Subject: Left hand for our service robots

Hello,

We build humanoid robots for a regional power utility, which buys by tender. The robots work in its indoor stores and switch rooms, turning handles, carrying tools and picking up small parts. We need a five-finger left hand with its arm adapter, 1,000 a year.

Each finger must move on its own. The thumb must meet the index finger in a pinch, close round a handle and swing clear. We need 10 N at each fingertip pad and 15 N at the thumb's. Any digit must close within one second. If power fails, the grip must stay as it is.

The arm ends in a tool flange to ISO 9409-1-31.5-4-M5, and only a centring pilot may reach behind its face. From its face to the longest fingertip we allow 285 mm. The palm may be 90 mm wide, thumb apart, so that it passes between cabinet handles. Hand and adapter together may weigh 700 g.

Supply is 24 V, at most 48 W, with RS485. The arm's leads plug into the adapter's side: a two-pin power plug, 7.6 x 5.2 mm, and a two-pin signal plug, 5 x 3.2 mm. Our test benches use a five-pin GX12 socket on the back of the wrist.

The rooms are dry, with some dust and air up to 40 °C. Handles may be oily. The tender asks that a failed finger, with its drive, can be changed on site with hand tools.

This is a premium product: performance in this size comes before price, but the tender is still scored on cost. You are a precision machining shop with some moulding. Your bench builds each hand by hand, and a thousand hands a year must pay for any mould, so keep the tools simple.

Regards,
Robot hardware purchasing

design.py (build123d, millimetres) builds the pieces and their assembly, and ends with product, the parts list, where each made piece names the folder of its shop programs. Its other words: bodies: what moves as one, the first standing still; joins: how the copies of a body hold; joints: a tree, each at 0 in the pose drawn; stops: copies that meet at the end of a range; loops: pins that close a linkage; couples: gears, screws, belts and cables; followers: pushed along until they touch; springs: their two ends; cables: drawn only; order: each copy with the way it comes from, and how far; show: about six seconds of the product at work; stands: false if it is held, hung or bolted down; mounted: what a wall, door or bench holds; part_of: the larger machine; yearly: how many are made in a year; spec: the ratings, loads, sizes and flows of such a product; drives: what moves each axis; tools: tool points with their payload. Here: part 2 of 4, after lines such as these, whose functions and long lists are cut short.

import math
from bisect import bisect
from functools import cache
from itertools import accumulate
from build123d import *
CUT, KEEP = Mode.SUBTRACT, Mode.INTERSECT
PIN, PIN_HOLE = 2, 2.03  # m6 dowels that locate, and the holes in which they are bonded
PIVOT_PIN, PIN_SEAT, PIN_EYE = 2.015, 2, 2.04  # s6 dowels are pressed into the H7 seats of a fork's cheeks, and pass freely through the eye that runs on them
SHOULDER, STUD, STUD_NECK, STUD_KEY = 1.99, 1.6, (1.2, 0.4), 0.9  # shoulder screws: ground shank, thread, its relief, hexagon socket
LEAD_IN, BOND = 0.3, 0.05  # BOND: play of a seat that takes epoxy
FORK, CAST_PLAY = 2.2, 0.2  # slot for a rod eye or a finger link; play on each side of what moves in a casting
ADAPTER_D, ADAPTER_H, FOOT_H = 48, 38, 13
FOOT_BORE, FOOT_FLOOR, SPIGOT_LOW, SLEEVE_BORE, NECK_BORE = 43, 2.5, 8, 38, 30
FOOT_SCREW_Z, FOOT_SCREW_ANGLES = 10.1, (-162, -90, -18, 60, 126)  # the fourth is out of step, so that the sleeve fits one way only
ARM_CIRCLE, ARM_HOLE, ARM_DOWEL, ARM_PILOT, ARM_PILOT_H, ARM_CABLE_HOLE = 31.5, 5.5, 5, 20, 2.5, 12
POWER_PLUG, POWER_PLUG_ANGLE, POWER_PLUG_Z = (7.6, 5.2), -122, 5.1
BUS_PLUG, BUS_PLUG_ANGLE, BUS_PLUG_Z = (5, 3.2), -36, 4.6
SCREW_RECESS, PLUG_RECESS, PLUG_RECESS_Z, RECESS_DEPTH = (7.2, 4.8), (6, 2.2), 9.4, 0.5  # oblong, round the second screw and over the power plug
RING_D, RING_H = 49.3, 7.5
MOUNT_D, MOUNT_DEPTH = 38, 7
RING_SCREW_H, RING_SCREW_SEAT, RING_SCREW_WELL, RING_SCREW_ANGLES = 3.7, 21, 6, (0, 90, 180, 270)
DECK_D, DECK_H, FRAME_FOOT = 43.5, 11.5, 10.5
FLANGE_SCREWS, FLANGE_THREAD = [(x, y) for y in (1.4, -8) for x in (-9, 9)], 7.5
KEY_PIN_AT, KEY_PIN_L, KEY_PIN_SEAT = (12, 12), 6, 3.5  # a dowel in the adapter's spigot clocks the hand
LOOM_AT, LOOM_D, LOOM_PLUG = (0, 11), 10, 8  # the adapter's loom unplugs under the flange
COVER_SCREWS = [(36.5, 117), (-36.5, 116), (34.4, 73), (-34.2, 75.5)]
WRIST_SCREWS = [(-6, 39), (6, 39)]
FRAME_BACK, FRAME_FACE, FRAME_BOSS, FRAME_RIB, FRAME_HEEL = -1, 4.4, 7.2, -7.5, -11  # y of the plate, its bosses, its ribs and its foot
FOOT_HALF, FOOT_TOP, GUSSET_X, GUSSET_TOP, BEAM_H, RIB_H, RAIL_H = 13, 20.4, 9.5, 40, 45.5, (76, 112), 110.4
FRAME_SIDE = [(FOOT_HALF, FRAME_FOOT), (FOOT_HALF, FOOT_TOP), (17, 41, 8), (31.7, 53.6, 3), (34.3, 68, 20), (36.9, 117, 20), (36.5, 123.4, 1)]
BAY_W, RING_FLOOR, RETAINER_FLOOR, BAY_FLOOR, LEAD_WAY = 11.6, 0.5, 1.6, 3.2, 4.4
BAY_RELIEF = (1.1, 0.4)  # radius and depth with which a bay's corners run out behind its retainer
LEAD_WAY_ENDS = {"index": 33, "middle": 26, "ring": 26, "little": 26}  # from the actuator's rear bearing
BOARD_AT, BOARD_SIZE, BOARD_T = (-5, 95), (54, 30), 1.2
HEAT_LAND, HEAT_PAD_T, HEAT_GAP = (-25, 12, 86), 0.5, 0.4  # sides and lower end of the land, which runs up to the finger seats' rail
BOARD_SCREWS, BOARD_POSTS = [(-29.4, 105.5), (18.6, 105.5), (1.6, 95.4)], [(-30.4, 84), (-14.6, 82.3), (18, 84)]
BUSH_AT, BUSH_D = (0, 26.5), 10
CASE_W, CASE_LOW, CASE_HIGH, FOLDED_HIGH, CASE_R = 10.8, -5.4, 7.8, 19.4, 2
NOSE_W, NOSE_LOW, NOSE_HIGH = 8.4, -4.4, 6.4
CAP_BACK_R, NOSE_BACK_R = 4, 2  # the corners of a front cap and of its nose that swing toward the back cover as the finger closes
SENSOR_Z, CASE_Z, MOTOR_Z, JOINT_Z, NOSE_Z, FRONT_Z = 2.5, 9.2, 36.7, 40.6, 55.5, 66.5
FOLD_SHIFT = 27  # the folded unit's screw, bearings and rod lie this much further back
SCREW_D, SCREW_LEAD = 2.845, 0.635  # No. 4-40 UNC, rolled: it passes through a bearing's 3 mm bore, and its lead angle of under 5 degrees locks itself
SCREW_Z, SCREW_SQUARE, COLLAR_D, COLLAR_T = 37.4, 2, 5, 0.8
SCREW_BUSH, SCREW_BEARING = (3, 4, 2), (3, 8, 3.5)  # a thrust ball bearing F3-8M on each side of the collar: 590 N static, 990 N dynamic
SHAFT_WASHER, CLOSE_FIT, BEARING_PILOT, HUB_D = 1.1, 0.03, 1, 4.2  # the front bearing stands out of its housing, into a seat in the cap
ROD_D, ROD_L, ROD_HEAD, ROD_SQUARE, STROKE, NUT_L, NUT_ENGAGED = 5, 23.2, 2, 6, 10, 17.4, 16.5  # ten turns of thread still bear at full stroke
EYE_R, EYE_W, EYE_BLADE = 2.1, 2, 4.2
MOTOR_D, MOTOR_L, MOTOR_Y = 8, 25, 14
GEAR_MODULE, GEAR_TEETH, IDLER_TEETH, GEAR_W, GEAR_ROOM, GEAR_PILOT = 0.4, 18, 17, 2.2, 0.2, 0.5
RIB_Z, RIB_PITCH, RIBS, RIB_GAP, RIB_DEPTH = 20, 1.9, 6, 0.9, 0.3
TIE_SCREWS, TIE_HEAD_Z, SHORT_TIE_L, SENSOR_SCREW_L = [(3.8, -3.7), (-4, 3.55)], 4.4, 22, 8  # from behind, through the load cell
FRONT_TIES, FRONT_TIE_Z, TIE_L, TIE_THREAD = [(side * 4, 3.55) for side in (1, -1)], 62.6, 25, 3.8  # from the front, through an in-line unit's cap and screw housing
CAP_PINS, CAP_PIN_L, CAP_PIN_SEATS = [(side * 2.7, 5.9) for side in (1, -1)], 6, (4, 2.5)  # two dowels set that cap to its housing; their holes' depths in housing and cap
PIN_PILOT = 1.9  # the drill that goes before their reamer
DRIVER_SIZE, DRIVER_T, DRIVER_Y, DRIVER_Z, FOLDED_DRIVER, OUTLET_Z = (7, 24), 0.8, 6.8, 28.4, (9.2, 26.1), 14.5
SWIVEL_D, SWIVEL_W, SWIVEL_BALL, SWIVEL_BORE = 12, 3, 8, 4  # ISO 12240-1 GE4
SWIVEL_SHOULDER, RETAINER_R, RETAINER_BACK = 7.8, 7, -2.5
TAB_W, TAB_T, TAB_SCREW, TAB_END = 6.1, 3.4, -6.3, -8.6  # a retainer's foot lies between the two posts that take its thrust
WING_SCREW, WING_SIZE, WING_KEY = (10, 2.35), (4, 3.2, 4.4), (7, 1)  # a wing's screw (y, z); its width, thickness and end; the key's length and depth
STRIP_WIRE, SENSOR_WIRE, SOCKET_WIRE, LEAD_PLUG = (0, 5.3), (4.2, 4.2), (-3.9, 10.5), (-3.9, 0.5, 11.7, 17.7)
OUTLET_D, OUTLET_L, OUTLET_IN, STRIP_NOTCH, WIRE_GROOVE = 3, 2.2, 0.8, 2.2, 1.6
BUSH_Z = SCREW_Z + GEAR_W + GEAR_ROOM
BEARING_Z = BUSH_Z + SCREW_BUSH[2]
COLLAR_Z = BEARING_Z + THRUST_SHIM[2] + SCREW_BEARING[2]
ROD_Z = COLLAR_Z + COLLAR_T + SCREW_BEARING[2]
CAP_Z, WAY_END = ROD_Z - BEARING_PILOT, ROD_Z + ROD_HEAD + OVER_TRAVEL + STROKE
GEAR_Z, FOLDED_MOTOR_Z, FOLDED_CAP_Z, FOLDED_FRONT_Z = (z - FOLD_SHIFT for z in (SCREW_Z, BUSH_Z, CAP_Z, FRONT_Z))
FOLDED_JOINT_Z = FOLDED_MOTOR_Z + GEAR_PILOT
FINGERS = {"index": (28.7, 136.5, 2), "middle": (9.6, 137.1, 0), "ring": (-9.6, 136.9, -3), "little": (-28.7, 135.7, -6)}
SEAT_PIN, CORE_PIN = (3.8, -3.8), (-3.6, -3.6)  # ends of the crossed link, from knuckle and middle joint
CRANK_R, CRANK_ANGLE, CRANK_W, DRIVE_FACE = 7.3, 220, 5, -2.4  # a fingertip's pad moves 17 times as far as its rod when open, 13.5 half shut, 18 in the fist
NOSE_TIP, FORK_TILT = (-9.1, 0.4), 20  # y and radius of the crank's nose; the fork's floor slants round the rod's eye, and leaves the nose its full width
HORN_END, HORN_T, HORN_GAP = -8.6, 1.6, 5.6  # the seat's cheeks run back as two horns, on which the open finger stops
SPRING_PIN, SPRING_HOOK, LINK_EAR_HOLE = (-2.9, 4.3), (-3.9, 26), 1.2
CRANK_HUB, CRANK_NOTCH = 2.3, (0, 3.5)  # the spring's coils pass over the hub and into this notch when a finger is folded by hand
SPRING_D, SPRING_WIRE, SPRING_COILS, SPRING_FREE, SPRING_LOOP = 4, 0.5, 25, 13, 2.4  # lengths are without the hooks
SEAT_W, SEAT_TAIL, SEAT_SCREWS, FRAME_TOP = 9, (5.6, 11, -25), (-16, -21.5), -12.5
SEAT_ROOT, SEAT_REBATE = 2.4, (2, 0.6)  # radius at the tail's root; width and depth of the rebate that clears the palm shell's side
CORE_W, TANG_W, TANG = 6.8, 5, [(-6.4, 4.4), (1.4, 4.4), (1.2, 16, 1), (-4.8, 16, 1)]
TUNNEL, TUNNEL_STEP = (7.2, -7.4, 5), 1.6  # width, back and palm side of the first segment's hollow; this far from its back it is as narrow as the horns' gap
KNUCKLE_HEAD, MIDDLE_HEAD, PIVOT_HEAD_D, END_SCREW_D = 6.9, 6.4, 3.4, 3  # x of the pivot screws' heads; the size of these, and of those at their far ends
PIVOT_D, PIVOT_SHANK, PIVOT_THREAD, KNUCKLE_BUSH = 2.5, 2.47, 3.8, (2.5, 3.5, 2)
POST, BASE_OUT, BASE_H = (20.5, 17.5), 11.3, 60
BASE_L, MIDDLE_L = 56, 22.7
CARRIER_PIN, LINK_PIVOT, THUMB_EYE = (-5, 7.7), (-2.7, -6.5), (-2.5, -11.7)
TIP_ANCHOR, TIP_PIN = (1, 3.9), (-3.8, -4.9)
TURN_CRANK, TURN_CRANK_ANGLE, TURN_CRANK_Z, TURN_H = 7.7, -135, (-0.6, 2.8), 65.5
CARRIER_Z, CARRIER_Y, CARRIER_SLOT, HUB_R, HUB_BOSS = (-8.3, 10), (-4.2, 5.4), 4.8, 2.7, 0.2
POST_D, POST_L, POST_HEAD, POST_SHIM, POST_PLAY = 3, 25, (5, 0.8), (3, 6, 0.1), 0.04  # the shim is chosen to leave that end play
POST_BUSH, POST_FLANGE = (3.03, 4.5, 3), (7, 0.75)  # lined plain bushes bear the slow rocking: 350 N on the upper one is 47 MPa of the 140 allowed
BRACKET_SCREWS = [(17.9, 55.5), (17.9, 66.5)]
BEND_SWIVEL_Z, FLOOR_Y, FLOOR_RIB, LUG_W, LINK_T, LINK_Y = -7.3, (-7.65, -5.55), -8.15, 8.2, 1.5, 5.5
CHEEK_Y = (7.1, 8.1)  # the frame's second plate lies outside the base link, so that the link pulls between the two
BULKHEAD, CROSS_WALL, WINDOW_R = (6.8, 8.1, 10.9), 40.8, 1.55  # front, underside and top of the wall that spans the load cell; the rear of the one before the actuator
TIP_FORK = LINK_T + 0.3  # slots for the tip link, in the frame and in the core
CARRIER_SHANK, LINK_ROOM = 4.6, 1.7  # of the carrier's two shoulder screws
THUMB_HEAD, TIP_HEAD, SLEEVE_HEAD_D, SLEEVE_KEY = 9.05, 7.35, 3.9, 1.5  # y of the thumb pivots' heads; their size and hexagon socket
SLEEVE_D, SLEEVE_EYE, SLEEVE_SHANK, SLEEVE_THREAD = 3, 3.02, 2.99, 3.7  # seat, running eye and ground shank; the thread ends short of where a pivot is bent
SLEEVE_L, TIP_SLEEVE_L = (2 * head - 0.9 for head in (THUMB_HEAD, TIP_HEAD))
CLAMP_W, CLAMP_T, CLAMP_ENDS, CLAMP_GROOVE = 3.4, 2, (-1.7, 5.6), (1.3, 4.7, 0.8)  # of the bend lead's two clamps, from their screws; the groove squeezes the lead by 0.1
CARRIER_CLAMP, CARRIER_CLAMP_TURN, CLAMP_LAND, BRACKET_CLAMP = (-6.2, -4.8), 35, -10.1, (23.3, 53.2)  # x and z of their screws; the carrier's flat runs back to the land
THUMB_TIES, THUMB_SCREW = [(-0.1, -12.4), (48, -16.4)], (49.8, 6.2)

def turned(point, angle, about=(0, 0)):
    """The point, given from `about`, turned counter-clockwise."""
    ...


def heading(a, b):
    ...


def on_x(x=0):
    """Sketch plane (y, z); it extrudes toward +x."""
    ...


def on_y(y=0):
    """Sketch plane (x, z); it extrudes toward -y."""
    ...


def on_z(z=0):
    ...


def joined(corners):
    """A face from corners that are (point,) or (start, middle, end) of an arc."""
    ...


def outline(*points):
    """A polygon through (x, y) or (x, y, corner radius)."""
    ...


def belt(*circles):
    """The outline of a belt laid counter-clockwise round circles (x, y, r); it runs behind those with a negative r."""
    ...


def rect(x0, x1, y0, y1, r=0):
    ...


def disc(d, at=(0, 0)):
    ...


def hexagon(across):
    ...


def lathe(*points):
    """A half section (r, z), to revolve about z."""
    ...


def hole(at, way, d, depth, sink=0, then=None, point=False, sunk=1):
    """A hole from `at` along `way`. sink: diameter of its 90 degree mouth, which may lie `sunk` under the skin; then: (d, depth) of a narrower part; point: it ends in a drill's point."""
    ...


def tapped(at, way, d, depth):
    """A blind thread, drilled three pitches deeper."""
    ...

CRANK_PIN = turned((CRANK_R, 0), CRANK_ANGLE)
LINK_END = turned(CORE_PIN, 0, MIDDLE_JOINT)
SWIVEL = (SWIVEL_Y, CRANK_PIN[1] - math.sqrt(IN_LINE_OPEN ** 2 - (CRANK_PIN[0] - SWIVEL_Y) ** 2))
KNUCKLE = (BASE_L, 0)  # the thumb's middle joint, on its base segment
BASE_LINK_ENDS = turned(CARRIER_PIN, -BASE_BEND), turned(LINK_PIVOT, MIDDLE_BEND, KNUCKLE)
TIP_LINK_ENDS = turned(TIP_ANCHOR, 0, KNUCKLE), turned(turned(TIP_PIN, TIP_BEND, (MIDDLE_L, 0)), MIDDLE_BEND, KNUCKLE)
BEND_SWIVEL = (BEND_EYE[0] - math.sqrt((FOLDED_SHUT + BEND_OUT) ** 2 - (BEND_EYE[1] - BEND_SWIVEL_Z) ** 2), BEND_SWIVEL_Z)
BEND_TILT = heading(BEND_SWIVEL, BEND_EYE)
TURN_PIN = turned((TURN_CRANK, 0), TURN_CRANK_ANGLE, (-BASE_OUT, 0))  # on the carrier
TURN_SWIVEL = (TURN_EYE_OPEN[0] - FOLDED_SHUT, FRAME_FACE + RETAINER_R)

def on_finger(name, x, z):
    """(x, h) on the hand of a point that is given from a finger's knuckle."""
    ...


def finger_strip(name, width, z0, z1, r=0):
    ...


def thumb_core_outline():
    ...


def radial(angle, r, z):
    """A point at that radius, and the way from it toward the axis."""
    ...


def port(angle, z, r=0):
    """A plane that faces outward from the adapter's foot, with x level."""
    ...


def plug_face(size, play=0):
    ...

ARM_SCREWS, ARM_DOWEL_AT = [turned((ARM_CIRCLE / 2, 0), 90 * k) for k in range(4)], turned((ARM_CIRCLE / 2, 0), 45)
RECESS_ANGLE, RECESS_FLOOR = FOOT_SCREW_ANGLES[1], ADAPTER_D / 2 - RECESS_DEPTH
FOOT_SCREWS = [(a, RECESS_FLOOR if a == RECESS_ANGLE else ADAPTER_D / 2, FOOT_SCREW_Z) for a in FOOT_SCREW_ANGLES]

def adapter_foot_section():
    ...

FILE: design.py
@cache
def make_adapter_foot():
    with BuildPart() as part:
        revolve(lathe(*adapter_foot_section()), Axis.Z)
        for size, angle, z in ((POWER_PLUG, POWER_PLUG_ANGLE, POWER_PLUG_Z), (BUS_PLUG, BUS_PLUG_ANGLE, BUS_PLUG_Z)):
            extrude(port(angle, z, 20) * plug_face(size, 0.05), 6, mode=CUT)
        for (length, width), angle, z in ((PLUG_RECESS, POWER_PLUG_ANGLE, PLUG_RECESS_Z), (SCREW_RECESS, RECESS_ANGLE, FOOT_SCREW_Z)):
            extrude(port(angle, z, RECESS_FLOOR) * belt(((width - length) / 2, 0, width / 2), ((length - width) / 2, 0, width / 2)), 1, mode=CUT)
        add([hole(*radial(*seat), 2.2, 3.5, sink=4.5) for seat in FOOT_SCREWS], mode=CUT)
        add([hole((*at, 0), (0, 0, 1), ARM_HOLE, FOOT_FLOOR) for at in ARM_SCREWS], mode=CUT)
        add(hole((*ARM_DOWEL_AT, 0), (0, 0, 1), ARM_DOWEL, FOOT_FLOOR), mode=CUT)
    return part.part


SPIGOT_TOP = ADAPTER_H + MOUNT_DEPTH - 0.2


def adapter_sleeve_section():
    r, low, top, spigot = ADAPTER_D / 2, FOOT_BORE / 2 - 0.025, SPIGOT_TOP, MOUNT_D / 2 - 0.015
    return [(SLEEVE_BORE / 2, SPIGOT_LOW), (low - 0.4, SPIGOT_LOW), (low, SPIGOT_LOW + 0.4), (low, FOOT_H), (r - LEAD_IN, FOOT_H), (r, FOOT_H + LEAD_IN), (r, ADAPTER_H),
            (spigot, ADAPTER_H), (spigot, top - 0.5), (spigot - 0.5, top), (NECK_BORE / 2, top), (NECK_BORE / 2, ADAPTER_H - 3), (SLEEVE_BORE / 2, ADAPTER_H - 6.5)]


@cache
def make_adapter_sleeve():
    with BuildPart() as part:
        revolve(lathe(*adapter_sleeve_section()), Axis.Z)
        add([hole(*radial(a, 20, ADAPTER_H + RING_SCREW_H), 3, 6) for a in RING_SCREW_ANGLES], mode=CUT)
        add([hole(*radial(a, 22, FOOT_SCREW_Z), 2, 4) for a in FOOT_SCREW_ANGLES], mode=CUT)
        add(hole((*KEY_PIN_AT, SPIGOT_TOP), (0, 0, -1), PIN_HOLE, KEY_PIN_SEAT, point=True), mode=CUT)
    return part.part


def flange_section():
    r, bore = RING_D / 2, MOUNT_D / 2
    return [(0, MOUNT_DEPTH), (bore, MOUNT_DEPTH), (bore, 0.5), (bore + 0.5, 0), (r - 0.4, 0), (r, 0.4), (r, RING_H), (DECK_D / 2, RING_H),
            (DECK_D / 2, DECK_H - 1.5), (DECK_D / 2 - 1.5, DECK_H), (0, DECK_H)]


def foot_pocket():
    """Locates the palm frame's foot; its corners run out to the sides."""
    half, back, front = FOOT_HALF + CLOSE_FIT, FRAME_HEEL - CLOSE_FIT, FRAME_FACE + CLOSE_FIT
    with BuildSketch() as pocket:
        add(rect(-half, half, back, front))
        add([belt((-half, y, 2.1), (half, y, 2.1)) for y in (back + 2.1, front - 2.1)])
    return pocket.sketch.face()


@cache
def make_flange():
    with BuildPart() as part:
        revolve(lathe(*flange_section()), Axis.Z)
        extrude(on_z(FRAME_FOOT) * foot_pocket(), DECK_H, dir=(0, 0, 1), mode=CUT)
        for d, at in ((LOOM_D, LOOM_AT), (PIN_HOLE, KEY_PIN_AT)):
            extrude(on_z(0) * disc(d, at), DECK_H, mode=CUT)
        add([hole((*at, MOUNT_DEPTH), (0, 0, 1), 3.4, DECK_H, sink=6.7) for at in FLANGE_SCREWS], mode=CUT)
        add([hole(*radial(a, 26, RING_SCREW_H), RING_SCREW_WELL, 26 - RING_SCREW_SEAT, then=(3.4, 8)) for a in RING_SCREW_ANGLES], mode=CUT)
    return part.part


SEAT_HOLES = [on_finger(n, 0, z) for n in FINGERS for z in SEAT_SCREWS]
RETAINER_HOLES = [on_finger(n, 0, SWIVEL[1] + TAB_SCREW) for n in FINGERS]
WING_HOLES = [(TURN_SWIVEL[0] + WING_SCREW[1], TURN_H + side * WING_SCREW[0]) for side in (-1, 1)]


def frame_edge():
    tops = [on_finger(n, x, FRAME_TOP) for n in FINGERS for x in (6, -6)]
    return outline(*FRAME_SIDE, *tops[1:-1], *((-x, h - 1.6 * (h > 120), *r) for x, h, *r in FRAME_SIDE[::-1]))


def frame_foot():
    """The foot from behind, with its two gussets."""
    side = [(FOOT_HALF, FRAME_FOOT), (FOOT_HALF, GUSSET_TOP), (GUSSET_X, GUSSET_TOP), (GUSSET_X, FOOT_TOP, 3.1)]
    return outline(*side, *((-x, *rest) for x, *rest in side[::-1]))


def behind_retainers(z):
    """Points across the hand that lie z along each finger's actuator, from the thumb's side on."""
    reach = {"index": (12, -7), "little": (7, -16)}
    return [on_finger(n, x, SWIVEL[1] + z) for n in FINGERS for x in reach.get(n, (7, -7))]


def retainer_room(name):
    """A bay's rear end. Its corners run out backward, so that the lands between the bays stay whole; the index finger's is open to the frame's edge."""
    (r, behind), back, front = BAY_RELIEF, SWIVEL[1] + RETAINER_BACK, SWIVEL[1] + SWIVEL_W / 2 + 0.3
    x, sides = BAY_W / 2 - r, (-1,) if name == "index" else (-1, 1)
    left, right = -x, BAY_W if name == "index" else x
    with BuildSketch() as room:
        add(outline(*(on_finger(name, *at) for at in ((left, back), (right, back), (right, front), (left, front)))))
        add([belt(*((*on_finger(name, side * x, z), r) for z in (back - behind + r, front - r))) for side in sides])
    return room.sketch.face()


@cache
def make_palm_frame():
    """A ribbed plate on a gusseted foot. Behind: four fanned bays for the finger actuators, and a cross beam that takes their thrust. In front: finger seats, thumb and board."""
    edge, depth, boss = frame_edge(), FRAME_BOSS - FRAME_HEEL, FRAME_BOSS - FRAME_FACE
    thrust = behind_retainers(RETAINER_BACK)
    beam = outline((-FOOT_HALF, FOOT_TOP - 1), (FOOT_HALF, FOOT_TOP - 1), (FOOT_HALF, BEAM_H, 3.1), (40, BEAM_H), *thrust, (-40, BEAM_H), (-FOOT_HALF, BEAM_H, 3.1))
    wing_back, key_w = TURN_SWIVEL[0] + RETAINER_BACK, SWIVEL_W / 2 - RETAINER_BACK
    left, right, low = HEAT_LAND
    land = outline((left, low, 2), (right, low, 2), (right, RAIL_H, 2.1), (right + 3, RAIL_H), (0, RAIL_H + 1), (left - 3, RAIL_H), (left, RAIL_H, 2.1))
    with BuildPart() as part:
        extrude(on_y(FRAME_FACE) * edge, FRAME_FACE - FRAME_BACK)
        extrude(on_y(FRAME_BACK) * frame_foot(), FRAME_BACK - FRAME_HEEL)
        for rib in (((edge & beam).face() - rect(-GUSSET_X, GUSSET_X, FOOT_TOP, BEAM_H, 3.1)).face(), rect(-22, 26, *RIB_H)):
            extrude(on_y(FRAME_BACK) * rib, FRAME_BACK - FRAME_RIB, dir=(0, -1, 0))
        extrude(on_y(FRAME_BOSS) * (edge & rect(-33.6, 34.4, RAIL_H, 130)).face(), boss)
        extrude(on_y(FRAME_BOSS - HEAT_GAP) * land, boss - HEAT_GAP)
        for d, places in ((4.6, BOARD_SCREWS), (3, BOARD_POSTS)):
            for at in places:
                extrude(on_y(FRAME_BOSS) * disc(d, at), boss)
        for x, h in WING_HOLES:
            extrude(on_y(FRAME_BOSS) * rect(wing_back + 0.3, x + 2, h - 2, h + 2, 1), boss)
        extrude(on_y(FRAME_FACE) * rect(wing_back, wing_back + key_w + BOND, TURN_H - WING_KEY[0] / 2 - 2, TURN_H + WING_KEY[0] / 2 + 2, 2), WING_KEY[1], mode=CUT)
        for name in FINGERS:
            extrude(on_y(RING_FLOOR) * retainer_room(name), depth, mode=CUT)
            extrude(on_y(RETAINER_FLOOR) * finger_strip(name, TAB_W + 0.1, SWIVEL[1] + TAB_END - 0.3, 0, 2.1), depth, mode=CUT)
            extrude(on_y(RETAINER_FLOOR) * finger_strip(name, BAY_W, SWIVEL[1] + RETAINER_BACK, 0, 2.1), depth, mode=CUT)
            extrude(on_y(BAY_FLOOR) * finger_strip(name, BAY_W, SWIVEL[1] + 1.6, 0, 2.1), depth, mode=CUT)
            extrude(on_y(FRAME_BOSS) * finger_strip(name, LEAD_WAY, SWIVEL[1] + 12, SWIVEL[1] + LEAD_WAY_ENDS[name], 2.1), depth, mode=CUT)
            extrude(on_y(FRAME_BOSS) * finger_strip(name, SEAT_W + 2 * CLOSE_FIT, SEAT_TAIL[2] - 2.4, 0), FRAME_BOSS - SEAT_TAIL[0], mode=CUT)
        extrude(on_y(FRAME_BOSS) * disc(BUSH_D, BUSH_AT), depth, mode=CUT)
        for x, h in COVER_SCREWS:
            extrude(on_y(FRAME_BOSS) * belt((x, h, 1.1), (x * 1.2, h, 1.1)), depth, mode=CUT)
        for d, places in ((2, SEAT_HOLES + RETAINER_HOLES), (2.4, WRIST_SCREWS)):
            add([hole((x, FRAME_BOSS, h), (0, -1, 0), d, depth) for x, h in places], mode=CUT)
        for thread_l, places in ((3.5, WING_HOLES), (5.4, BOARD_SCREWS)):
            add([tapped((x, FRAME_BOSS, h), (0, -1, 0), 2, thread_l) for x, h in places], mode=CUT)
        add([tapped((x, FRAME_FACE, h), (0, -1, 0), 2.5, 6.2) for x, h in BRACKET_SCREWS], mode=CUT)
        add([tapped((*at, FRAME_FOOT), (0, 0, 1), 3, FLANGE_THREAD) for at in FLANGE_SCREWS], mode=CUT)
    return part.part


def board_holes():
    """On the board, whose x runs toward the little finger and whose y runs up the hand."""
    return [(BOARD_AT[0] - x, h - BOARD_AT[1]) for x, h in BOARD_SCREWS]


@cache
def make_controller_board():
    with BuildPart() as part:
        with BuildSketch():
            RectangleRounded(*BOARD_SIZE, 1)
            with Locations(*board_holes()):
                Circle(1.1, mode=CUT)
        extrude(amount=BOARD_T)
    return part.part


# ---------------------------------------------------------------- linear servo actuators

def case_section(high=CASE_HIGH, inset=0):
    return rect(inset - CASE_W / 2, CASE_W / 2 - inset, CASE_LOW + inset, high - inset, CASE_R - inset)


def cap_section():
    half = CASE_W / 2
    return outline((-half, CASE_LOW, CAP_BACK_R), (half, CASE_LOW, CAP_BACK_R), (half, CASE_HIGH, CASE_R), (-half, CASE_HIGH, CASE_R))


def nose_section():
    half = NOSE_W / 2
    return outline((-half, NOSE_LOW, NOSE_BACK_R), (half, NOSE_LOW, NOSE_BACK_R), (half, NOSE_HIGH, 1), (-half, NOSE_HIGH, 1))


def folded_section():
    return case_section(FOLDED_HIGH)


def rod_way():
    """Guides the flats of the rod's head, with room above them for the position strip."""
    half = ROD_SQUARE / 2 + 0.05
    return outline((-half, -3.6, 2.6), (half, -3.6, 2.6), (half, 4.6, 2.45), (-half, 4.6, 2.45))


BEARING_SEAT, MOTOR_SEAT = SCREW_BEARING[1] + CLOSE_FIT, MOTOR_D + BOND


def bearing_seat(shift=0):
    """For both thrust bearings, and behind them for the bush."""
    return hole((0, 0, CAP_Z - shift), (0, 0, -1), BEARING_SEAT, CAP_Z - BEARING_Z, sink=BEARING_SEAT + 2 * LEAD_IN, then=(SCREW_BUSH[1], CAP_Z - BUSH_Z))


def cap_hollow(shift=0):
    """What both kinds of cap have: the seat on the front bearing, the rod's way and guide, and a notch for the position strip's wires."""
    face = CAP_Z - shift
    return [hole((0, 0, face), (0, 0, 1), BEARING_SEAT, BEARING_PILOT + CLOSE_FIT, then=(ROD_D, FRONT_Z - CAP_Z)),
            Solid.extrude(on_z(face) * rod_way(), (0, 0, WAY_END - CAP_Z)), Solid.extrude(on_z(face) * rect(-0.8, 0.8, 3, STRIP_WIRE[1] + 0.8, 0.76), (0, 0, STRIP_NOTCH))]


def cap_pin_holes(way):
    """Blind and reamed: back into the screw housing (-1), or on into the front cap (1)."""
    depth = CAP_PIN_SEATS[way > 0]
    return [hole((*at, CAP_Z), (0, 0, way), PIN_HOLE, depth, then=(PIN_PILOT, depth + 0.5), point=True) for at in CAP_PINS]


def motor_housing_hollow(bore=MOTOR_SEAT):
    """The gearmotor's bore and the driver board's slot; no wall of the extrusion is under 1."""
    with BuildSketch() as hollow:
        Circle(bore / 2)
        add(rect(-DRIVER_SIZE[0] / 2 - 0.2, DRIVER_SIZE[0] / 2 + 0.2, 5.1, DRIVER_Y, 0.3))
        add(outline((-2.6, 0), (2.6, 0), (2.6, 3.6), (3.1, 5.5), (-3.1, 5.5), (-2.6, 3.6)))
    return hollow.sketch.face()


TIE_ENDS = [(TIE_SCREWS, CASE_Z, 1), (FRONT_TIES, JOINT_Z, -1)]  # the motor housing's blind threads end well short of its grooves


def rib_grooves():
    return [RIB_Z + RIB_PITCH * k for k in range(RIBS)]


@cache
def make_motor_housing():
    with BuildPart() as part:
        extrude(on_z(CASE_Z) * case_section(), JOINT_Z - CASE_Z)
        extrude(on_z(CASE_Z) * motor_housing_hollow(), JOINT_Z - CASE_Z, dir=(0, 0, 1), mode=CUT)
        for z in rib_grooves():
            extrude(on_z(z) * (rect(-9, 9, -9, 9) - case_section(inset=RIB_DEPTH)), RIB_GAP, dir=(0, 0, 1), mode=CUT)
        add(hole((0, CASE_HIGH, OUTLET_Z), (0, -1, 0), OUTLET_D, 1.5), mode=CUT)
        add([tapped((*at, z), (0, 0, way), 1.6, TIE_THREAD) for places, z, way in TIE_ENDS for at in places], mode=CUT)
    return part.part


@cache
def make_screw_housing():
    """Holds the lead screw's bearings. Its spigot shares the gearmotor's bore, and is the stop for it."""
    r = (MOTOR_SEAT - CLOSE_FIT) / 2
    with BuildPart() as part:
        extrude(on_z(JOINT_Z) * case_section(), CAP_Z - JOINT_Z)
        extrude(on_z(MOTOR_Z) * disc(2 * r), JOINT_Z - MOTOR_Z)
        add([bearing_seat(), hole((0, 0, MOTOR_Z), (0, 0, 1), HUB_D + 0.3, BUSH_Z - MOTOR_Z), *cap_pin_holes(-1)], mode=CUT)
        for d, at in ((1.2, STRIP_WIRE), *((1.7, at) for at in FRONT_TIES)):
            extrude(on_z(JOINT_Z) * disc(d, at), CAP_Z - JOINT_Z, mode=CUT)
    return part.part


def corner_notch(at, reach, r):
    """Room for a screw's head, open to the corner in which the screw stands."""
    (x, y), (sx, sy) = at, (math.copysign(1, v) for v in at)
    return outline((x - sx * reach, y - sy * reach, r), (x + sx * 4, y - sy * reach), (x + sx * 4, y + sy * 6), (x - sx * reach, y + sy * 6))


@cache
def make_front_cap():
    """The shoulder for the tie screws' heads lies beyond the rod's way, and on the side away from the back cover."""
    side = [(NOSE_W / 2, NOSE_LOW, 1), (NOSE_W / 2, -3), (CASE_W / 2, 2), (CASE_W / 2, CASE_HIGH, CASE_R)]
    with BuildPart() as part:
        extrude(on_z(CAP_Z) * cap_section(), NOSE_Z - CAP_Z)
        extrude(on_z(NOSE_Z) * outline(*side, *((-x, *rest) for x, *rest in side[::-1])), FRONT_TIE_Z - NOSE_Z)
        extrude(on_z(FRONT_TIE_Z) * nose_section(), FRONT_Z - FRONT_TIE_Z)
        add([*cap_hollow(), *cap_pin_holes(1)], mode=CUT)
        for at in FRONT_TIES:
            extrude(on_z(FRONT_TIE_Z) * corner_notch(at, 1.65, 1.6), FRONT_Z - FRONT_TIE_Z, mode=CUT)
            extrude(on_z(CAP_Z) * disc(1.7, at), FRONT_TIE_Z - CAP_Z, mode=CUT)
    return part.part


GEAR_PLACES = [MOTOR_Y * k / 2 for k in range(3)]
GEAR_POCKETS = [GEAR_MODULE * (teeth + 2) + 0.3 for teeth in (GEAR_TEETH, IDLER_TEETH, GEAR_TEETH)]
FOLDED_HOLES = [(PIN_HOLE, (0, GEAR_PLACES[1])), (1, SENSOR_WIRE), (1.4, SOCKET_WIRE), *((1.7, at) for at in TIE_SCREWS)]  # through cover and housing
DRIVER_FLOOR, CAP_WALL = FOLDED_DRIVER[1] - DRIVER_SIZE[1] / 2, 0.9  # the motor's wires pass between that wall and the board's end


@cache
def make_gear_cover():
    with BuildPart() as part:
        extrude(on_z(CASE_Z) * folded_section(), FOLDED_JOINT_Z - CASE_Z)
        for y, d in zip(GEAR_PLACES, GEAR_POCKETS):
            extrude(on_z(GEAR_Z - GEAR_ROOM) * disc(d, (0, y)), 4, mode=CUT)
        for d, at in FOLDED_HOLES:
            extrude(on_z(CASE_Z) * disc(d, at), 5, mode=CUT)
    return part.part


@cache
def make_folded_housing():
    """It holds the screw's bush, the idler's pin and the gearmotor at their distances. A spigot round the bush and that pin locate the cover."""
    length = FOLDED_CAP_Z - FOLDED_MOTOR_Z
    with BuildPart() as part:
        extrude(on_z(FOLDED_JOINT_Z) * folded_section(), FOLDED_CAP_Z - FOLDED_JOINT_Z)
        for face in (disc(GEAR_POCKETS[0] - CLOSE_FIT), belt((0, 0, 2), (0, GEAR_PLACES[1], 1.5))):
            extrude(on_z(FOLDED_MOTOR_Z) * face, GEAR_PILOT)
        add(bearing_seat(FOLD_SHIFT), mode=CUT)
        for d, at in ((MOTOR_SEAT, (0, MOTOR_Y)), *FOLDED_HOLES):
            extrude(on_z(FOLDED_MOTOR_Z) * disc(d, at), length, mode=CUT)
        extrude(on_z(DRIVER_FLOOR) * rect(-4.55, 4.55, 5.5, FOLDED_DRIVER[0], 1.05), length, mode=CUT)
        for at, to in ((SENSOR_WIRE, (3.2, 6.6)), (SOCKET_WIRE, (-3.2, 7.6))):  # ways of the wires
            extrude(on_z(FOLDED_CAP_Z) * belt((*at, 0.8), (*to, 0.8)), -WIRE_GROOVE, mode=CUT)
    return part.part

@cache
def make_folded_cap():
    with BuildPart() as part:
        extrude(on_z(FOLDED_CAP_Z) * folded_section(), FOLDED_FRONT_Z - FOLDED_CAP_Z)
        add(cap_hollow(FOLD_SHIFT), mode=CUT)
        add([tapped((*at, FOLDED_CAP_Z), (0, 0, 1), 1.6, TIE_HEAD_Z + SHORT_TIE_L - FOLDED_CAP_Z + 0.6) for at in TIE_SCREWS], mode=CUT)
        for face in (rect(-4.6, 4.6, 5.3, FOLDED_DRIVER[0] + 0.35, 2.05), disc(MOTOR_D + 0.1, (0, MOTOR_Y)), rect(-2.6, 2.6, 8, 12)):
            extrude(on_z(FOLDED_CAP_Z) * face, FOLDED_FRONT_Z - CAP_WALL - FOLDED_CAP_Z, mode=CUT)
    return part.part


def square(across):
    return rect(-across / 2, across / 2, -across / 2, across / 2)


NUT_DRILL, NUT_DEPTH = 2.25, NUT_L + 1.6 * SCREW_LEAD


def rod_section():
    r, blade, end = ROD_D / 2 - 0.02, ROD_L - EYE_BLADE, ROD_L + EYE_R
    return [(0, 0), (3.3, 0), (3.3, ROD_HEAD), (r, ROD_HEAD), (r, blade - 0.4), (EYE_R, blade), (EYE_R, end, EYE_R), (0, end)]


@cache
def rod_blank():
    with BuildPart() as part:
        revolve(lathe(*rod_section()), Axis.Z)
        extrude(square(ROD_SQUARE), ROD_L + EYE_R, mode=KEEP)
        add(hole((0, 0, 0), (0, 0, 1), SCREW_D, NUT_L, then=(NUT_DRILL, NUT_DEPTH), point=True), mode=CUT)
    return part.part


@cache
def make_rod():
    """Nut, rod and eye in one. The square head keeps it from turning and ends its stroke; the eye's flats are cut true to it."""
    with BuildPart() as part:
        add(rod_blank())
        for side in (1, -1):
            extrude(on_x(side * EYE_W / 2) * rect(-3, 3, ROD_L - EYE_BLADE, ROD_L + 3), side * 2, mode=CUT)
        extrude(on_x() * disc(PIN_EYE, (0, ROD_L)), 2, both=True, mode=CUT)
    return part.part


JOURNAL_L, SCREW_L = COLLAR_Z - SCREW_Z, ROD_Z + NUT_ENGAGED - SCREW_Z
THREAD_FROM = JOURNAL_L + COLLAR_T + SHAFT_WASHER + 0.4


def lead_screw_section():
    """The journal, the collar that lies between the two thrust bearings, the front one's seat, and the thread."""
    r, journal, front = SCREW_D / 2, (SCREW_BUSH[0] - CLOSE_FIT) / 2, JOURNAL_L + COLLAR_T
    return [(0, 0), (journal - LEAD_IN, 0), (journal, LEAD_IN), (journal, JOURNAL_L), (COLLAR_D / 2, JOURNAL_L), (COLLAR_D / 2, front), (journal, front),
            (journal, THREAD_FROM), (r, THREAD_FROM), (r, SCREW_L - LEAD_IN), (r - LEAD_IN, SCREW_L), (0, SCREW_L)]


@cache
def make_lead_screw():
    """The gearmotor's hub or a gear drives it by the square, which carries no thrust."""
    with BuildPart() as part:
        revolve(lathe(*lead_screw_section()), Axis.Z)
        extrude(square(COLLAR_D) - square(SCREW_SQUARE), GEAR_W, dir=(0, 0, 1), mode=CUT)
    return part.part


GEAR_BACKLASH = 0.03


def gear(teeth, bore):
    """Involute spur gear, 20 degree pressure angle, with a tooth on +x; bore: the sketch of its hole."""
    pitch = GEAR_MODULE * teeth / 2
    base, tip, root = pitch * math.cos(math.radians(20)), pitch + GEAR_MODULE, pitch - 1.25 * GEAR_MODULE

    def involute(r):
        return math.degrees(math.sqrt(max(r * r / base / base - 1, 0)) - math.acos(min(base / r, 1)))

    def flank(r, side, k):
        half = 90 / teeth - math.degrees(GEAR_BACKLASH / 2 / pitch) + involute(pitch) - involute(r)
        return turned((r, 0), 360 * k / teeth + side * half)

    with BuildPart() as part:
        with BuildSketch():
            add(joined([tuple(flank(r, side, k) for r in (root, pitch, tip)[::-side]) for k in range(teeth) for side in (-1, 1)]))
            add(bore, mode=CUT)
        extrude(amount=GEAR_W)
    return part.part


@cache
def make_gear():
    return gear(GEAR_TEETH, square(SCREW_SQUARE + CLOSE_FIT))


@cache
def make_idler_gear():
    return gear(IDLER_TEETH, disc(PIN_HOLE))


@cache
def make_driver_board():
    with BuildPart() as part:
        with BuildSketch():
            Rectangle(DRIVER_SIZE[1], DRIVER_SIZE[0])
        extrude(amount=DRIVER_T)
    return part.part


def swivel_seat():
    """Seat and shoulder for the spherical bearing's outer ring."""
    return hole((0, 0, SWIVEL_W / 2), (0, 0, -1), SWIVEL_D + BOND, SWIVEL_W, sink=SWIVEL_D + 2 * LEAD_IN, then=(SWIVEL_SHOULDER, SWIVEL_W + 1))


@cache
def make_bearing_retainer():
    """Its back bears on two posts of the palm frame, in line with the thrust; the screw only keeps it down."""
    half = TAB_W / 2
    with BuildPart() as part:
        extrude(on_z(RETAINER_BACK) * belt((0, 0, RETAINER_R), (half, RETAINER_R, 0), (-half, RETAINER_R, 0)), SWIVEL_W / 2 - RETAINER_BACK)
        extrude(on_y(RETAINER_R) * outline((-half, TAB_END, 2.1), (half, TAB_END, 2.1), (half, RETAINER_BACK), (-half, RETAINER_BACK)), TAB_T)
        add([swivel_seat(), hole((0, RETAINER_R, TAB_SCREW), (0, -1, 0), 2.2, TAB_T)], mode=CUT)
    return part.part


WING_SOLE = RETAINER_R - (FRAME_BOSS - FRAME_FACE)


@cache
def make_winged_retainer():
    """Its key lies in a slot of the palm frame and takes the thrust; two long wings keep it from tipping."""
    (width, thickness, end), (y, z), key = WING_SIZE, WING_SCREW, RETAINER_R + WING_KEY[1] - 0.1
    with BuildPart() as part:
        for face in (disc(2 * RETAINER_R - 0.2), rect(WING_SOLE - thickness, WING_SOLE, -y - width / 2, y + width / 2), rect(0, key, -WING_KEY[0] / 2, WING_KEY[0] / 2)):
            extrude(on_z(RETAINER_BACK) * face, SWIVEL_W / 2 - RETAINER_BACK)
        for side in (-1, 1):
            extrude(on_z(0) * rect(WING_SOLE - thickness, WING_SOLE, side * y - width / 2, side * y + width / 2), end)
        add([swivel_seat(), *(hole((WING_SOLE, side * y, z), (-1, 0, 0), 2.2, thickness) for side in (-1, 1))], mode=CUT)
    return part.part


# ---------------------------------------------------------------- finger linkage

def slot_x(width, keep):
    """A saw slot across x, round what it leaves."""
    return Solid.extrude(on_x(-width / 2) * (rect(-30, 30, -30, 30) - keep).face(), (width, 0, 0))


def seat_slots():
    """Width of each slot in the seat, and what it leaves: the crank's, the link's, and the rod's way between the horns."""
    return [(CRANK_W + 0.2, outline((1.2, -29), (1.2, -3.2), (3.4, -1), (14, -1), (14, -29))), (FORK, rect(0, 14, -29, SEAT_PIN[1] - 2.5)), (HORN_GAP, rect(-2.4, 14, -29, 5))]


@cache
def make_finger_seat():
    """Its horns take a push on the open finger straight into the palm frame."""
    back, front, end = SEAT_TAIL
    horn = [(-4.6, DRIVE_FACE + 1.6, -1.6), (HORN_END + 0.3, DRIVE_FACE - 0.3, 0.3), (HORN_END + 0.8, DRIVE_FACE - HORN_T + 0.4, 0.8), (1.4, -9, 0)]
    with BuildPart() as part:
        extrude(on_x() * belt((0, 0, 3), *horn, (back - SEAT_ROOT, FRAME_TOP, -SEAT_ROOT), (back, end, 0), (front, end, 0), (front - 1.5, -14.6, 1.5), (10.6, -10.3, -1.6), (*SEAT_PIN, 2.3)),
                SEAT_W / 2, both=True)
        extrude(on_x(SEAT_W / 2) * rect(front - SEAT_REBATE[1], front + 1, end, 0), -SEAT_REBATE[0], mode=CUT)
        add([slot_x(*slot) for slot in seat_slots()], mode=CUT)
        for d, at in ((KNUCKLE_BUSH[1], (0, 0)), (PIN_SEAT, SEAT_PIN)):
            extrude(on_x() * disc(d, at), SEAT_W, both=True, mode=CUT)
        add([hole((0, front, z), (0, -1, 0), 2.2, front - back, sink=4.5) for z in SEAT_SCREWS], mode=CUT)
    return part.part


def crank_bridge():
    rear, front = (turned((along, EYE_R + 0.2), FORK_TILT, CRANK_PIN) for along in (-5, 4.2))
    return outline(rear, front, (front[0], -0.4), (rear[0], -0.4))


@cache
def make_crank():
    """Three holes: knuckle pin, rod eye and spring. Its nose pushes the first segment shut, on 8.5 mm2 of milled face."""
    tip, r = NOSE_TIP
    with BuildPart() as part:
        extrude(on_x() * belt((0, 0, CRANK_HUB), (*CRANK_NOTCH, -1.1), (*SPRING_PIN, 1.9), (TUNNEL[1], DRIVE_FACE + 1.1, -1.1), (tip, DRIVE_FACE - r, r), (*CRANK_PIN, 2.2), (-0.3, -5.7, -3.1)),
                CRANK_W / 2, both=True)
        add(slot_x(FORK, crank_bridge()), mode=CUT)
        for d, at in ((PIVOT_D, (0, 0)), (PIN_SEAT, CRANK_PIN), (PIN_SEAT, SPRING_PIN)):
            extrude(on_x() * disc(d, at), CRANK_W, both=True, mode=CUT)
    return part.part


def link_outline(length, eye, waist, ear=None):
    """A flat link along x with an eye at each end; `ear` is a lug on its +y edge."""
    reach = math.sqrt((eye + 4) ** 2 - (waist + 4) ** 2) + 0.01
    side = [(length - reach, waist + 4, -4)] if not ear else [(*ear, 1.5), (ear[0] - 2.6, waist + 1, -1)]
    return belt((0, 0, eye), (reach, -waist - 4, -4), (length - reach, -waist - 4, -4), (length, 0, eye), *side, (reach, waist + 4, -4))


FINGER_LINK_L, FINGER_LINK_T, FINGER_LINK_TURN = math.dist(SEAT_PIN, LINK_END), 2, heading(SEAT_PIN, LINK_END)
LINK_EAR = turned((SPRING_HOOK[0] - SEAT_PIN[0], SPRING_HOOK[1] - SEAT_PIN[1]), -FINGER_LINK_TURN)


def link(length, thickness, eye, waist, holes, ear=None):
    with BuildPart() as part:
        with BuildSketch():
            add(link_outline(length, eye, waist, ear))
            add([disc(holes[0]), disc(holes[1], (length, 0)), *([disc(LINK_EAR_HOLE, ear)] if ear else [])], mode=CUT)
        extrude(amount=thickness)
    return part.part


@cache
def make_finger_link():
    return link(FINGER_LINK_L, FINGER_LINK_T, 2.1, 1.3, (PIN_EYE, PIN_EYE), LINK_EAR)


def core_bridge():
    return outline((-7, 5), (-2.4, 2.6), (3, 2.6), (3, 20), (-7, 20))


@cache
def make_end_core():
    with BuildPart() as part:
        extrude(on_x() * belt((0, 0, 2.45), (*TANG[1], 0), (*TANG[0], 0), (*CORE_PIN, 2.1)), CORE_W / 2, both=True)
        extrude(on_x() * outline(*TANG), TANG_W / 2, both=True)
        add(slot_x(FORK, core_bridge()), mode=CUT)
        for d, at in ((PIVOT_D, (0, 0)), (PIN_SEAT, CORE_PIN)):
            extrude(on_x() * disc(d, at), CORE_W, both=True, mode=CUT)
    return part.part


SPRING_L = math.dist(SPRING_PIN, SPRING_HOOK) - 2 * SPRING_LOOP


@cache
def make_return_spring():
    with BuildPart() as part:
        with BuildSketch():
            Circle(SPRING_D / 2)
            Circle(SPRING_D / 2 - SPRING_WIRE, mode=CUT)
        extrude(amount=SPRING_L)
    return part.part


# ---------------------------------------------------------------- thumb linkage

def slot_y(width, keep):
    return Solid.extrude(on_y(width / 2) * (rect(-70, 70, -30, 30) - keep).face(), (0, -width, 0))


HUB_ENDS = BASE_H + CARRIER_Z[0] - HUB_BOSS, BASE_H + CARRIER_Z[1] + HUB_BOSS
THRUST_FACES = HUB_ENDS[0], HUB_ENDS[1] + POST_SHIM[2] + POST_PLAY  # h of the bushes' flanges, which face each other
POST_ENDS = THRUST_FACES[0] - POST_BUSH[2], THRUST_FACES[1] + POST_BUSH[2]
BRACKET_FACE, LUG_T = 7.2, POST_BUSH[2] - POST_FLANGE[1]


@cache
def make_thumb_bracket():
    """The bushes are drawn into its lugs from between them, up to their flanges."""
    low, high = POST_ENDS
    with BuildPart() as part:
        extrude(on_z(low) * belt((*POST, 5), (POST[0] - 5.6, FRAME_FACE, 0), (POST[0] + 5, FRAME_FACE, 0)), high - low)
        extrude(on_x(0) * rect(BRACKET_FACE, 30, low + LUG_T, high - LUG_T), 40, mode=CUT)
        extrude(on_z(low) * disc(POST_BUSH[1], POST), high - low, mode=CUT)
        add([hole((x, BRACKET_FACE, h), (0, -1, 0), 2.7, 3, sink=5.6) for x, h in BRACKET_SCREWS], mode=CUT)
        extrude(on_y(BRACKET_FACE) * disc(1.6, BRACKET_CLAMP), BRACKET_FACE - FRAME_FACE, mode=CUT)
    return part.part


@cache
def make_lead_clamp():
    """It presses the flat lead onto the face that it is screwed to."""
    (start, end, depth), (heel, toe) = CLAMP_GROOVE, CLAMP_ENDS
    side = outline((heel, 0), (start, 0), (start, depth, 0.4), (end, depth, 0.4), (end, 0), (toe, 0), (toe, CLAMP_T, 1), (heel, CLAMP_T, 0.2))
    with BuildPart() as part:
        extrude(on_y() * side, CLAMP_W / 2, both=True)
        extrude(disc(1.7), CLAMP_T, mode=CUT)
    return part.part


EYE_BOSS = TURN_H - BASE_H - FORK / 2


def carrier_bridge():
    return outline((-4.7, -12), (-2.3, 12), (-22, 12), (-22, -12))


@cache
def make_thumb_carrier():
    (low, high), (back, front), (under, over), post = CARRIER_Z, CARRIER_Y, TURN_CRANK_Z, (-BASE_OUT, 0)
    with BuildPart() as part:
        extrude(on_y(front) * belt((0, 0, 3), (*CARRIER_PIN, 2.3), (-15, high, 0), (-15, low, 0), (-8, low, 0)), front - back)
        extrude(on_z(low) * belt((*post, HUB_R), (CLAMP_LAND, back + HUB_R, HUB_R), (4, back, 0), (4, front, 0), (-7.4, front, 0)), high - low + 1, mode=KEEP)
        add(slot_y(CARRIER_SLOT, carrier_bridge()), mode=CUT)
        extrude(on_z(under) * belt((*post, HUB_R), (*TURN_PIN, 2.1)), over - under)  # crank
        extrude(on_z(under) * disc(4.2, TURN_PIN), EYE_BOSS - under)
        extrude(on_z(low - HUB_BOSS) * disc(2 * HUB_R - 0.2, post), high - low + 2 * HUB_BOSS)  # bears on the bushes' flanges
        extrude(on_z() * disc(POST_D, post), 12, both=True, mode=CUT)
        extrude(on_y(front) * disc(SLEEVE_EYE), front - back, mode=CUT)
        add(tapped((CARRIER_CLAMP[0], back, CARRIER_CLAMP[1]), (0, 1, 0), 1.6, 3), mode=CUT)
        add(hole((*TURN_PIN, EYE_BOSS), (0, 0, -1), PIN, CARRIER_SHANK - FORK, then=(STUD, 6)), mode=CUT)  # the screws' shoulders are sunk, and bear the load
        add(hole((CARRIER_PIN[0], front, CARRIER_PIN[1]), (0, -1, 0), PIN, CARRIER_SHANK - LINK_ROOM), mode=CUT)
        add(tapped((CARRIER_PIN[0], front - CARRIER_SHANK + LINK_ROOM, CARRIER_PIN[1]), (0, -1, 0), STUD, 3), mode=CUT)
    return part.part


def on_thumb_frame(point):
    """A point of the base segment, in the frame's own axes: x along the actuator, from its rear bearing."""
    return (*turned((point[0] - BEND_SWIVEL[0], point[1] - BEND_SWIVEL[1]), -BEND_TILT), *point[2:])


def lug_bridge():
    return outline(*map(on_thumb_frame, [(-9, -18), (53.4, -18), (53.4, 12), (-9, 12)]))


@cache
def make_thumb_frame():
    """A closed frame round the actuator and the base link. At one end of its two plates a bulkhead and the actuator's seat carry the base pivot's lug;
    at the other a cross wall carries the fork for the middle joint."""
    at, (outer, inner), (front, under, top), lug = on_thumb_frame, FLOOR_Y, BULKHEAD, CARRIER_SLOT / 2 - 0.1
    neck, heel = [(41.4, -3.9, 1.6), (47.8, -3.9), (49.2, -1.1), (50.6, 3.4)], [(0.4, top), (RETAINER_BACK, 6)]  # they clear the middle segment and the carrier
    floor = [(RETAINER_BACK, -2.6), *map(at, [(11, -11.2, 3), (38, -12.2, 3), *neck, (47.6, 3.9, 1.6), (45, 5.8, 1), (32, 7.2, 6), (20, 7.4, 2)]), (front + 3, top, 1.6), *heel]
    rib = [*map(at, [(8, -7, 2), (39.6, -9, 2), *neck[:-1], (51, 1), (48, 2.8), (14, 4.6, 4), (8, 2.5, 2)])]
    cheek = [(RETAINER_BACK, 2), *map(at, [(8, -7.4, 3), (34, -7.4, 6), (44.6, -1.4, 3), (49.1, -1.4), (50.3, 2.4), (44, 3.4), (24, 4, 20)]),
             (front + 2.5, top - 0.8, 4), (front - 2.5, top), *heel]
    with BuildPart() as part:
        extrude(on_y() * outline(*floor), -outer)
        extrude(on_y(outer) * (outline(*rib) & outline(*floor)).face(), outer - FLOOR_RIB, dir=(0, -1, 0))
        extrude(on_y(CHEEK_Y[1]) * outline(*cheek), CHEEK_Y[1])
        extrude(on_y() * belt(*map(at, [(46.2, -3.9, 0), (*neck[1], 0), (*KNUCKLE, 3.2), (*TIP_LINK_ENDS[0], 2), (53.4, 7.4, -1.6), (*THUMB_SCREW, 1.8), (46.9, 4.6, 0)])), LUG_W / 2, both=True)
        extrude(on_x(RETAINER_BACK) * belt((0, 0, RETAINER_R), (CHEEK_Y[0], -1.5, 0), (CHEEK_Y[0], heel[1][1], 0), (outer, heel[1][1], 0), (outer, -2.6, 0)), SWIVEL_W / 2 - RETAINER_BACK)
        extrude(on_y() * belt(at((0, 0, 3.2)), (RETAINER_BACK, 4.3, 0), (SWIVEL_W / 2, 4.3, 0), (SWIVEL_W / 2, top, 0), (RETAINER_BACK, top, 0)), lug, both=True)
        add(slot_y(TIP_FORK, lug_bridge()), mode=CUT)
        # The seat's bore runs on along the plate, and leads the bearing in
        add(hole((BASE_L, 0, 0), (-1, 0, 0), SWIVEL_D + BOND, BASE_L + SWIVEL_W / 2, then=(SWIVEL_SHOULDER, BASE_L + SWIVEL_W)), mode=CUT)
        for rear, high in ((front, 30), (SWIVEL_W / 2, under)):  # the window, and the load cell's pocket
            extrude(on_z(high) * rect(rear, CROSS_WALL, inner, CHEEK_Y[0], WINDOW_R), -40, mode=CUT)
        for d, centre in ((SLEEVE_D, (0, 0)), (SLEEVE_EYE, KNUCKLE), (PIN_SEAT, TIP_LINK_ENDS[0]), (1.6, THUMB_SCREW)):
            extrude(on_y() * disc(d, at(centre)), 5, both=True, mode=CUT)
    return part.part


def thumb_core_bridge():
    return outline((3.4, -9), (22, -9), (22, 6), (2.2, 6), (2.2, -2))


@cache
def make_thumb_core():
    with BuildPart() as part:
        extrude(on_y() * thumb_core_outline(), LUG_W / 2, both=True)
        add(slot_y(TIP_FORK, thumb_core_bridge()), mode=CUT)
        for d, at in ((SLEEVE_EYE, (0, 0)), (PIN_SEAT, TIP_PIN)):
            extrude(on_y() * disc(d, at), 5, both=True, mode=CUT)
    return part.part


@cache
def make_base_link():
    return link(math.dist(*BASE_LINK_ENDS), LINK_T, 2.6, 1.8, (SHOULDER + CLOSE_FIT, SLEEVE_EYE))


@cache
def make_tip_link():
    return link(math.dist(*TIP_LINK_ENDS), LINK_T, 2, 1.4, (PIN_EYE, PIN_EYE))


CARRIER_HEAD, CARRIER_STUD, KEY_DEPTH = 1, 2.4, 0.7


def carrier_screw_section(r=SHOULDER / 2, thread_r=STUD / 2):
    head, (neck, relief), shank, end = PIVOT_HEAD_D / 2, STUD_NECK, -CARRIER_SHANK, -CARRIER_SHANK - CARRIER_STUD
    return [(0, CARRIER_HEAD), (head - 0.2, CARRIER_HEAD), (head, CARRIER_HEAD - 0.2), (head, 0), (r, 0), (r, shank), (neck / 2, shank), (neck / 2, shank - relief),
            (thread_r, shank - relief), (thread_r, end + 0.15), (thread_r - 0.15, end), (0, end)]


@cache
def make_carrier_screw():
    """It is drawn tight against its shoulder, so that the joint stays free."""
    with BuildPart() as part:
        revolve(lathe(*carrier_screw_section()), Axis.Z)
        extrude(on_z(CARRIER_HEAD) * Rot(0, 0, 90) * hexagon(STUD_KEY), -KEY_DEPTH, mode=CUT)
    return part.part


KNUCKLE_SCREW_L, JOINT_SCREW_L = (2 * head - (END_SCREW_D - STUD) / 2 for head in (KNUCKLE_HEAD, MIDDLE_HEAD))
# Shank, head, hexagon socket, thread and its depth
FINGER_PIVOT, THUMB_PIVOT = (PIVOT_SHANK, PIVOT_HEAD_D, STUD_KEY, STUD, PIVOT_THREAD), (SLEEVE_SHANK, SLEEVE_HEAD_D, SLEEVE_KEY, 2, SLEEVE_THREAD)


def female_screw_section(length, shank, head):
    r = shank / 2
    return [(0, 0), (head / 2, 0), (r, r - head / 2), (r, 0.15 - length), (r - 0.15, -length), (0, -length)]


def female_screw(length, shank, head, key, thread_d, depth):
    """A hardened pivot whose ground shank bears in both cheeks. A small screw tightens on its far end, and leaves the cheeks free."""
    with BuildPart() as part:
        revolve(lathe(*female_screw_section(length, shank, head)), Axis.Z)
        extrude(Rot(0, 0, 90) * hexagon(key), -KEY_DEPTH, mode=CUT)
        add(tapped((0, 0, -length), (0, 0, 1), thread_d, depth), mode=CUT)
    return part.part


@cache
def make_knuckle_screw():
    return female_screw(KNUCKLE_SCREW_L, *FINGER_PIVOT)


@cache
def make_joint_screw():
    return female_screw(JOINT_SCREW_L, *FINGER_PIVOT)


@cache
def make_pivot_sleeve():
    return female_screw(SLEEVE_L, *THUMB_PIVOT)


@cache
def make_short_pivot_sleeve():
    return female_screw(TIP_SLEEVE_L, *THUMB_PIVOT)


# ---------------------------------------------------------------- bought parts

CAP_HEADS = {1.6: (3, 1.5), 2: (3.8, 1.5), 3: (5.5, 2.5)}  # ISO 4762: head and key


def screw(head, d, length, top, key=0, cross=0):
    """head: its half section down to the shank; top: its height; a hexagon socket `key`, or a cross recess."""
    with BuildPart() as part:
        revolve(lathe((0, top), *head, (d / 2, d / 10 - length), (0.4 * d, -length), (0, -length)), Axis.Z)
        if key:
            extrude(on_z(top) * hexagon(key), -0.45 * d, mode=CUT)
        for plane in (Plane.XZ, Plane.YZ) if cross else ():
            extrude(plane * outline((-cross / 2, top), (cross / 2, top), (0, top - 0.42 * cross)), 0.1 * cross, both=True, mode=CUT)
    return part.part


@cache
def cap_screw(d, length):
    head, key = CAP_HEADS[d]
    return screw([(head / 2 - 0.1, d), (head / 2, d - 0.1), (head / 2, 0), (d / 2, 0)], d, length, d, key=key)


@cache
def flush_screw(d, length):
    """ISO 10642."""
    return screw([(1.12 * d, 0), (d / 2, -0.62 * d)], d, length, 0, key=0.65 * d)


@cache
def cross_flush_screw(d, length, head):
    return screw([(head / 2, 0), (d / 2, (d - head) / 2)], d, length, 0, cross=0.6 * head)


@cache
def cross_pan_screw(d, length, head, high):
    return screw([(head / 2, high, 0.45 * high), (head / 2, 0), (d / 2, 0)], d, length, high, cross=0.6 * head)


@cache
def button_screw():
    """ISO 7380 M3 x 8."""
    return screw([(1.2, 1.65), (2.85, 0.4), (2.85, 0), (1.5, 0)], 3, 8, 1.65, key=2)


@cache
def dowel(d, length):
    c = d / 10
    with BuildPart() as part:
        revolve(lathe((0, 0), (d / 2 - c, 0), (d / 2, c), (d / 2, length - c), (d / 2 - c, length), (0, length)), Axis.Z)
    return part.part


@cache
def ring(bore, outside, width):
    with BuildPart() as part:
        with BuildSketch():
            Circle(outside / 2)
            Circle(bore / 2, mode=CUT)
        extrude(amount=width)
    return part.part


def heat_pad(size):
    """As sold; the board squeezes it by a fifth."""
    with BuildPart() as part:
        with BuildSketch():
            Rectangle(*size)
        extrude(amount=HEAT_PAD_T)
    return part.part


@cache
def make_post_bush():
    """The flange's face is at z = 0."""
    (bore, outside, length), (flange, thickness) = POST_BUSH, POST_FLANGE
    with BuildPart() as part:
        revolve(lathe((bore / 2 + 0.2, 0), (flange / 2, 0), (flange / 2, thickness), (outside / 2, thickness), (outside / 2, length - 0.5), (outside / 2 - 0.2, length),
                      (bore / 2, length), (bore / 2, 0.2)), Axis.Z)
    return part.part


@cache
def make_post():
    """A hardened and ground binding post, solid where the upper bush bears on it. Its screw tightens on its end, and leaves the lugs free."""
    r, (head, high) = POST_D / 2 - 0.005, POST_HEAD
    with BuildPart() as part:
        revolve(lathe((0, -high), (head / 2, -high, 0.3), (head / 2, 0), (r, 0), (r, POST_L - 0.2), (r - 0.2, POST_L), (1, POST_L), (1, POST_L - 6), (0, POST_L - 6)), Axis.Z)
        extrude(on_z(-high) * hexagon(1.5), 1, mode=CUT)
    return part.part


@cache
def make_swivel_ring():
    with BuildPart() as part:
        Cylinder(SWIVEL_D / 2, SWIVEL_W)
        Sphere(SWIVEL_BALL / 2 + 0.02, mode=CUT)
    return part.part


@cache
def make_swivel_ball():
    with BuildPart() as part:
        Sphere(SWIVEL_BALL / 2)
        Cylinder(SWIVEL_BALL, 2 * SENSOR_Z, mode=KEEP)
        Cylinder(SWIVEL_BORE / 2, SWIVEL_BALL, mode=CUT)
    return part.part


@cache
def make_force_sensor():
    with BuildPart() as part:
        extrude(on_z(SENSOR_Z) * disc(5.6), 0.7)
        extrude(on_z(SENSOR_Z + 0.7) * case_section(), CASE_Z - SENSOR_Z - 0.7)
        extrude(on_z(SENSOR_Z) * disc(3), 5, mode=CUT)
        for at in TIE_SCREWS:
            extrude(on_z(SENSOR_Z) * corner_notch(at, 1.6, 1.5), TIE_HEAD_Z - SENSOR_Z, mode=CUT)
            extrude(on_z(SENSOR_Z) * disc(1.7, at), CASE_Z, mode=CUT)
    return part.part


@cache
def make_gearmotor():
    """Coreless motor and planetary gearbox; the output face is at z = 0."""
    r = MOTOR_D / 2
    with BuildPart() as part:
        revolve(lathe((1.02, 0), (r, 0), (r, -8.8), (r - 0.2, -9), (r, -9.2), (r, 0.3 - MOTOR_L), (r - 0.3, -MOTOR_L), (0, -MOTOR_L), (0, -4), (1.02, -4)), Axis.Z)
    return part.part


@cache
def make_output_hub():
    """Its square socket slips over the lead screw's end."""
    floor, end = SCREW_Z - MOTOR_Z - 0.1, SCREW_Z - MOTOR_Z + GEAR_W - 0.1
    with BuildPart() as part:
        revolve(lathe((0, -4), (1, -4), (1, 0.05), (HUB_D / 2, 0.05), (HUB_D / 2, end), (0, end)), Axis.Z)
        extrude(on_z(floor) * square(SCREW_SQUARE + BOND), GEAR_W, mode=CUT)
    return part.part


@cache
def make_output_shaft():
    with BuildPart() as part:
        revolve(lathe((0, -4), (1, -4), (1, 0.05), (1.5, 0.05), (1.5, GEAR_ROOM), (0, GEAR_ROOM)), Axis.Z)
        extrude(on_z(GEAR_ROOM) * square(SCREW_SQUARE), GEAR_W)
    return part.part
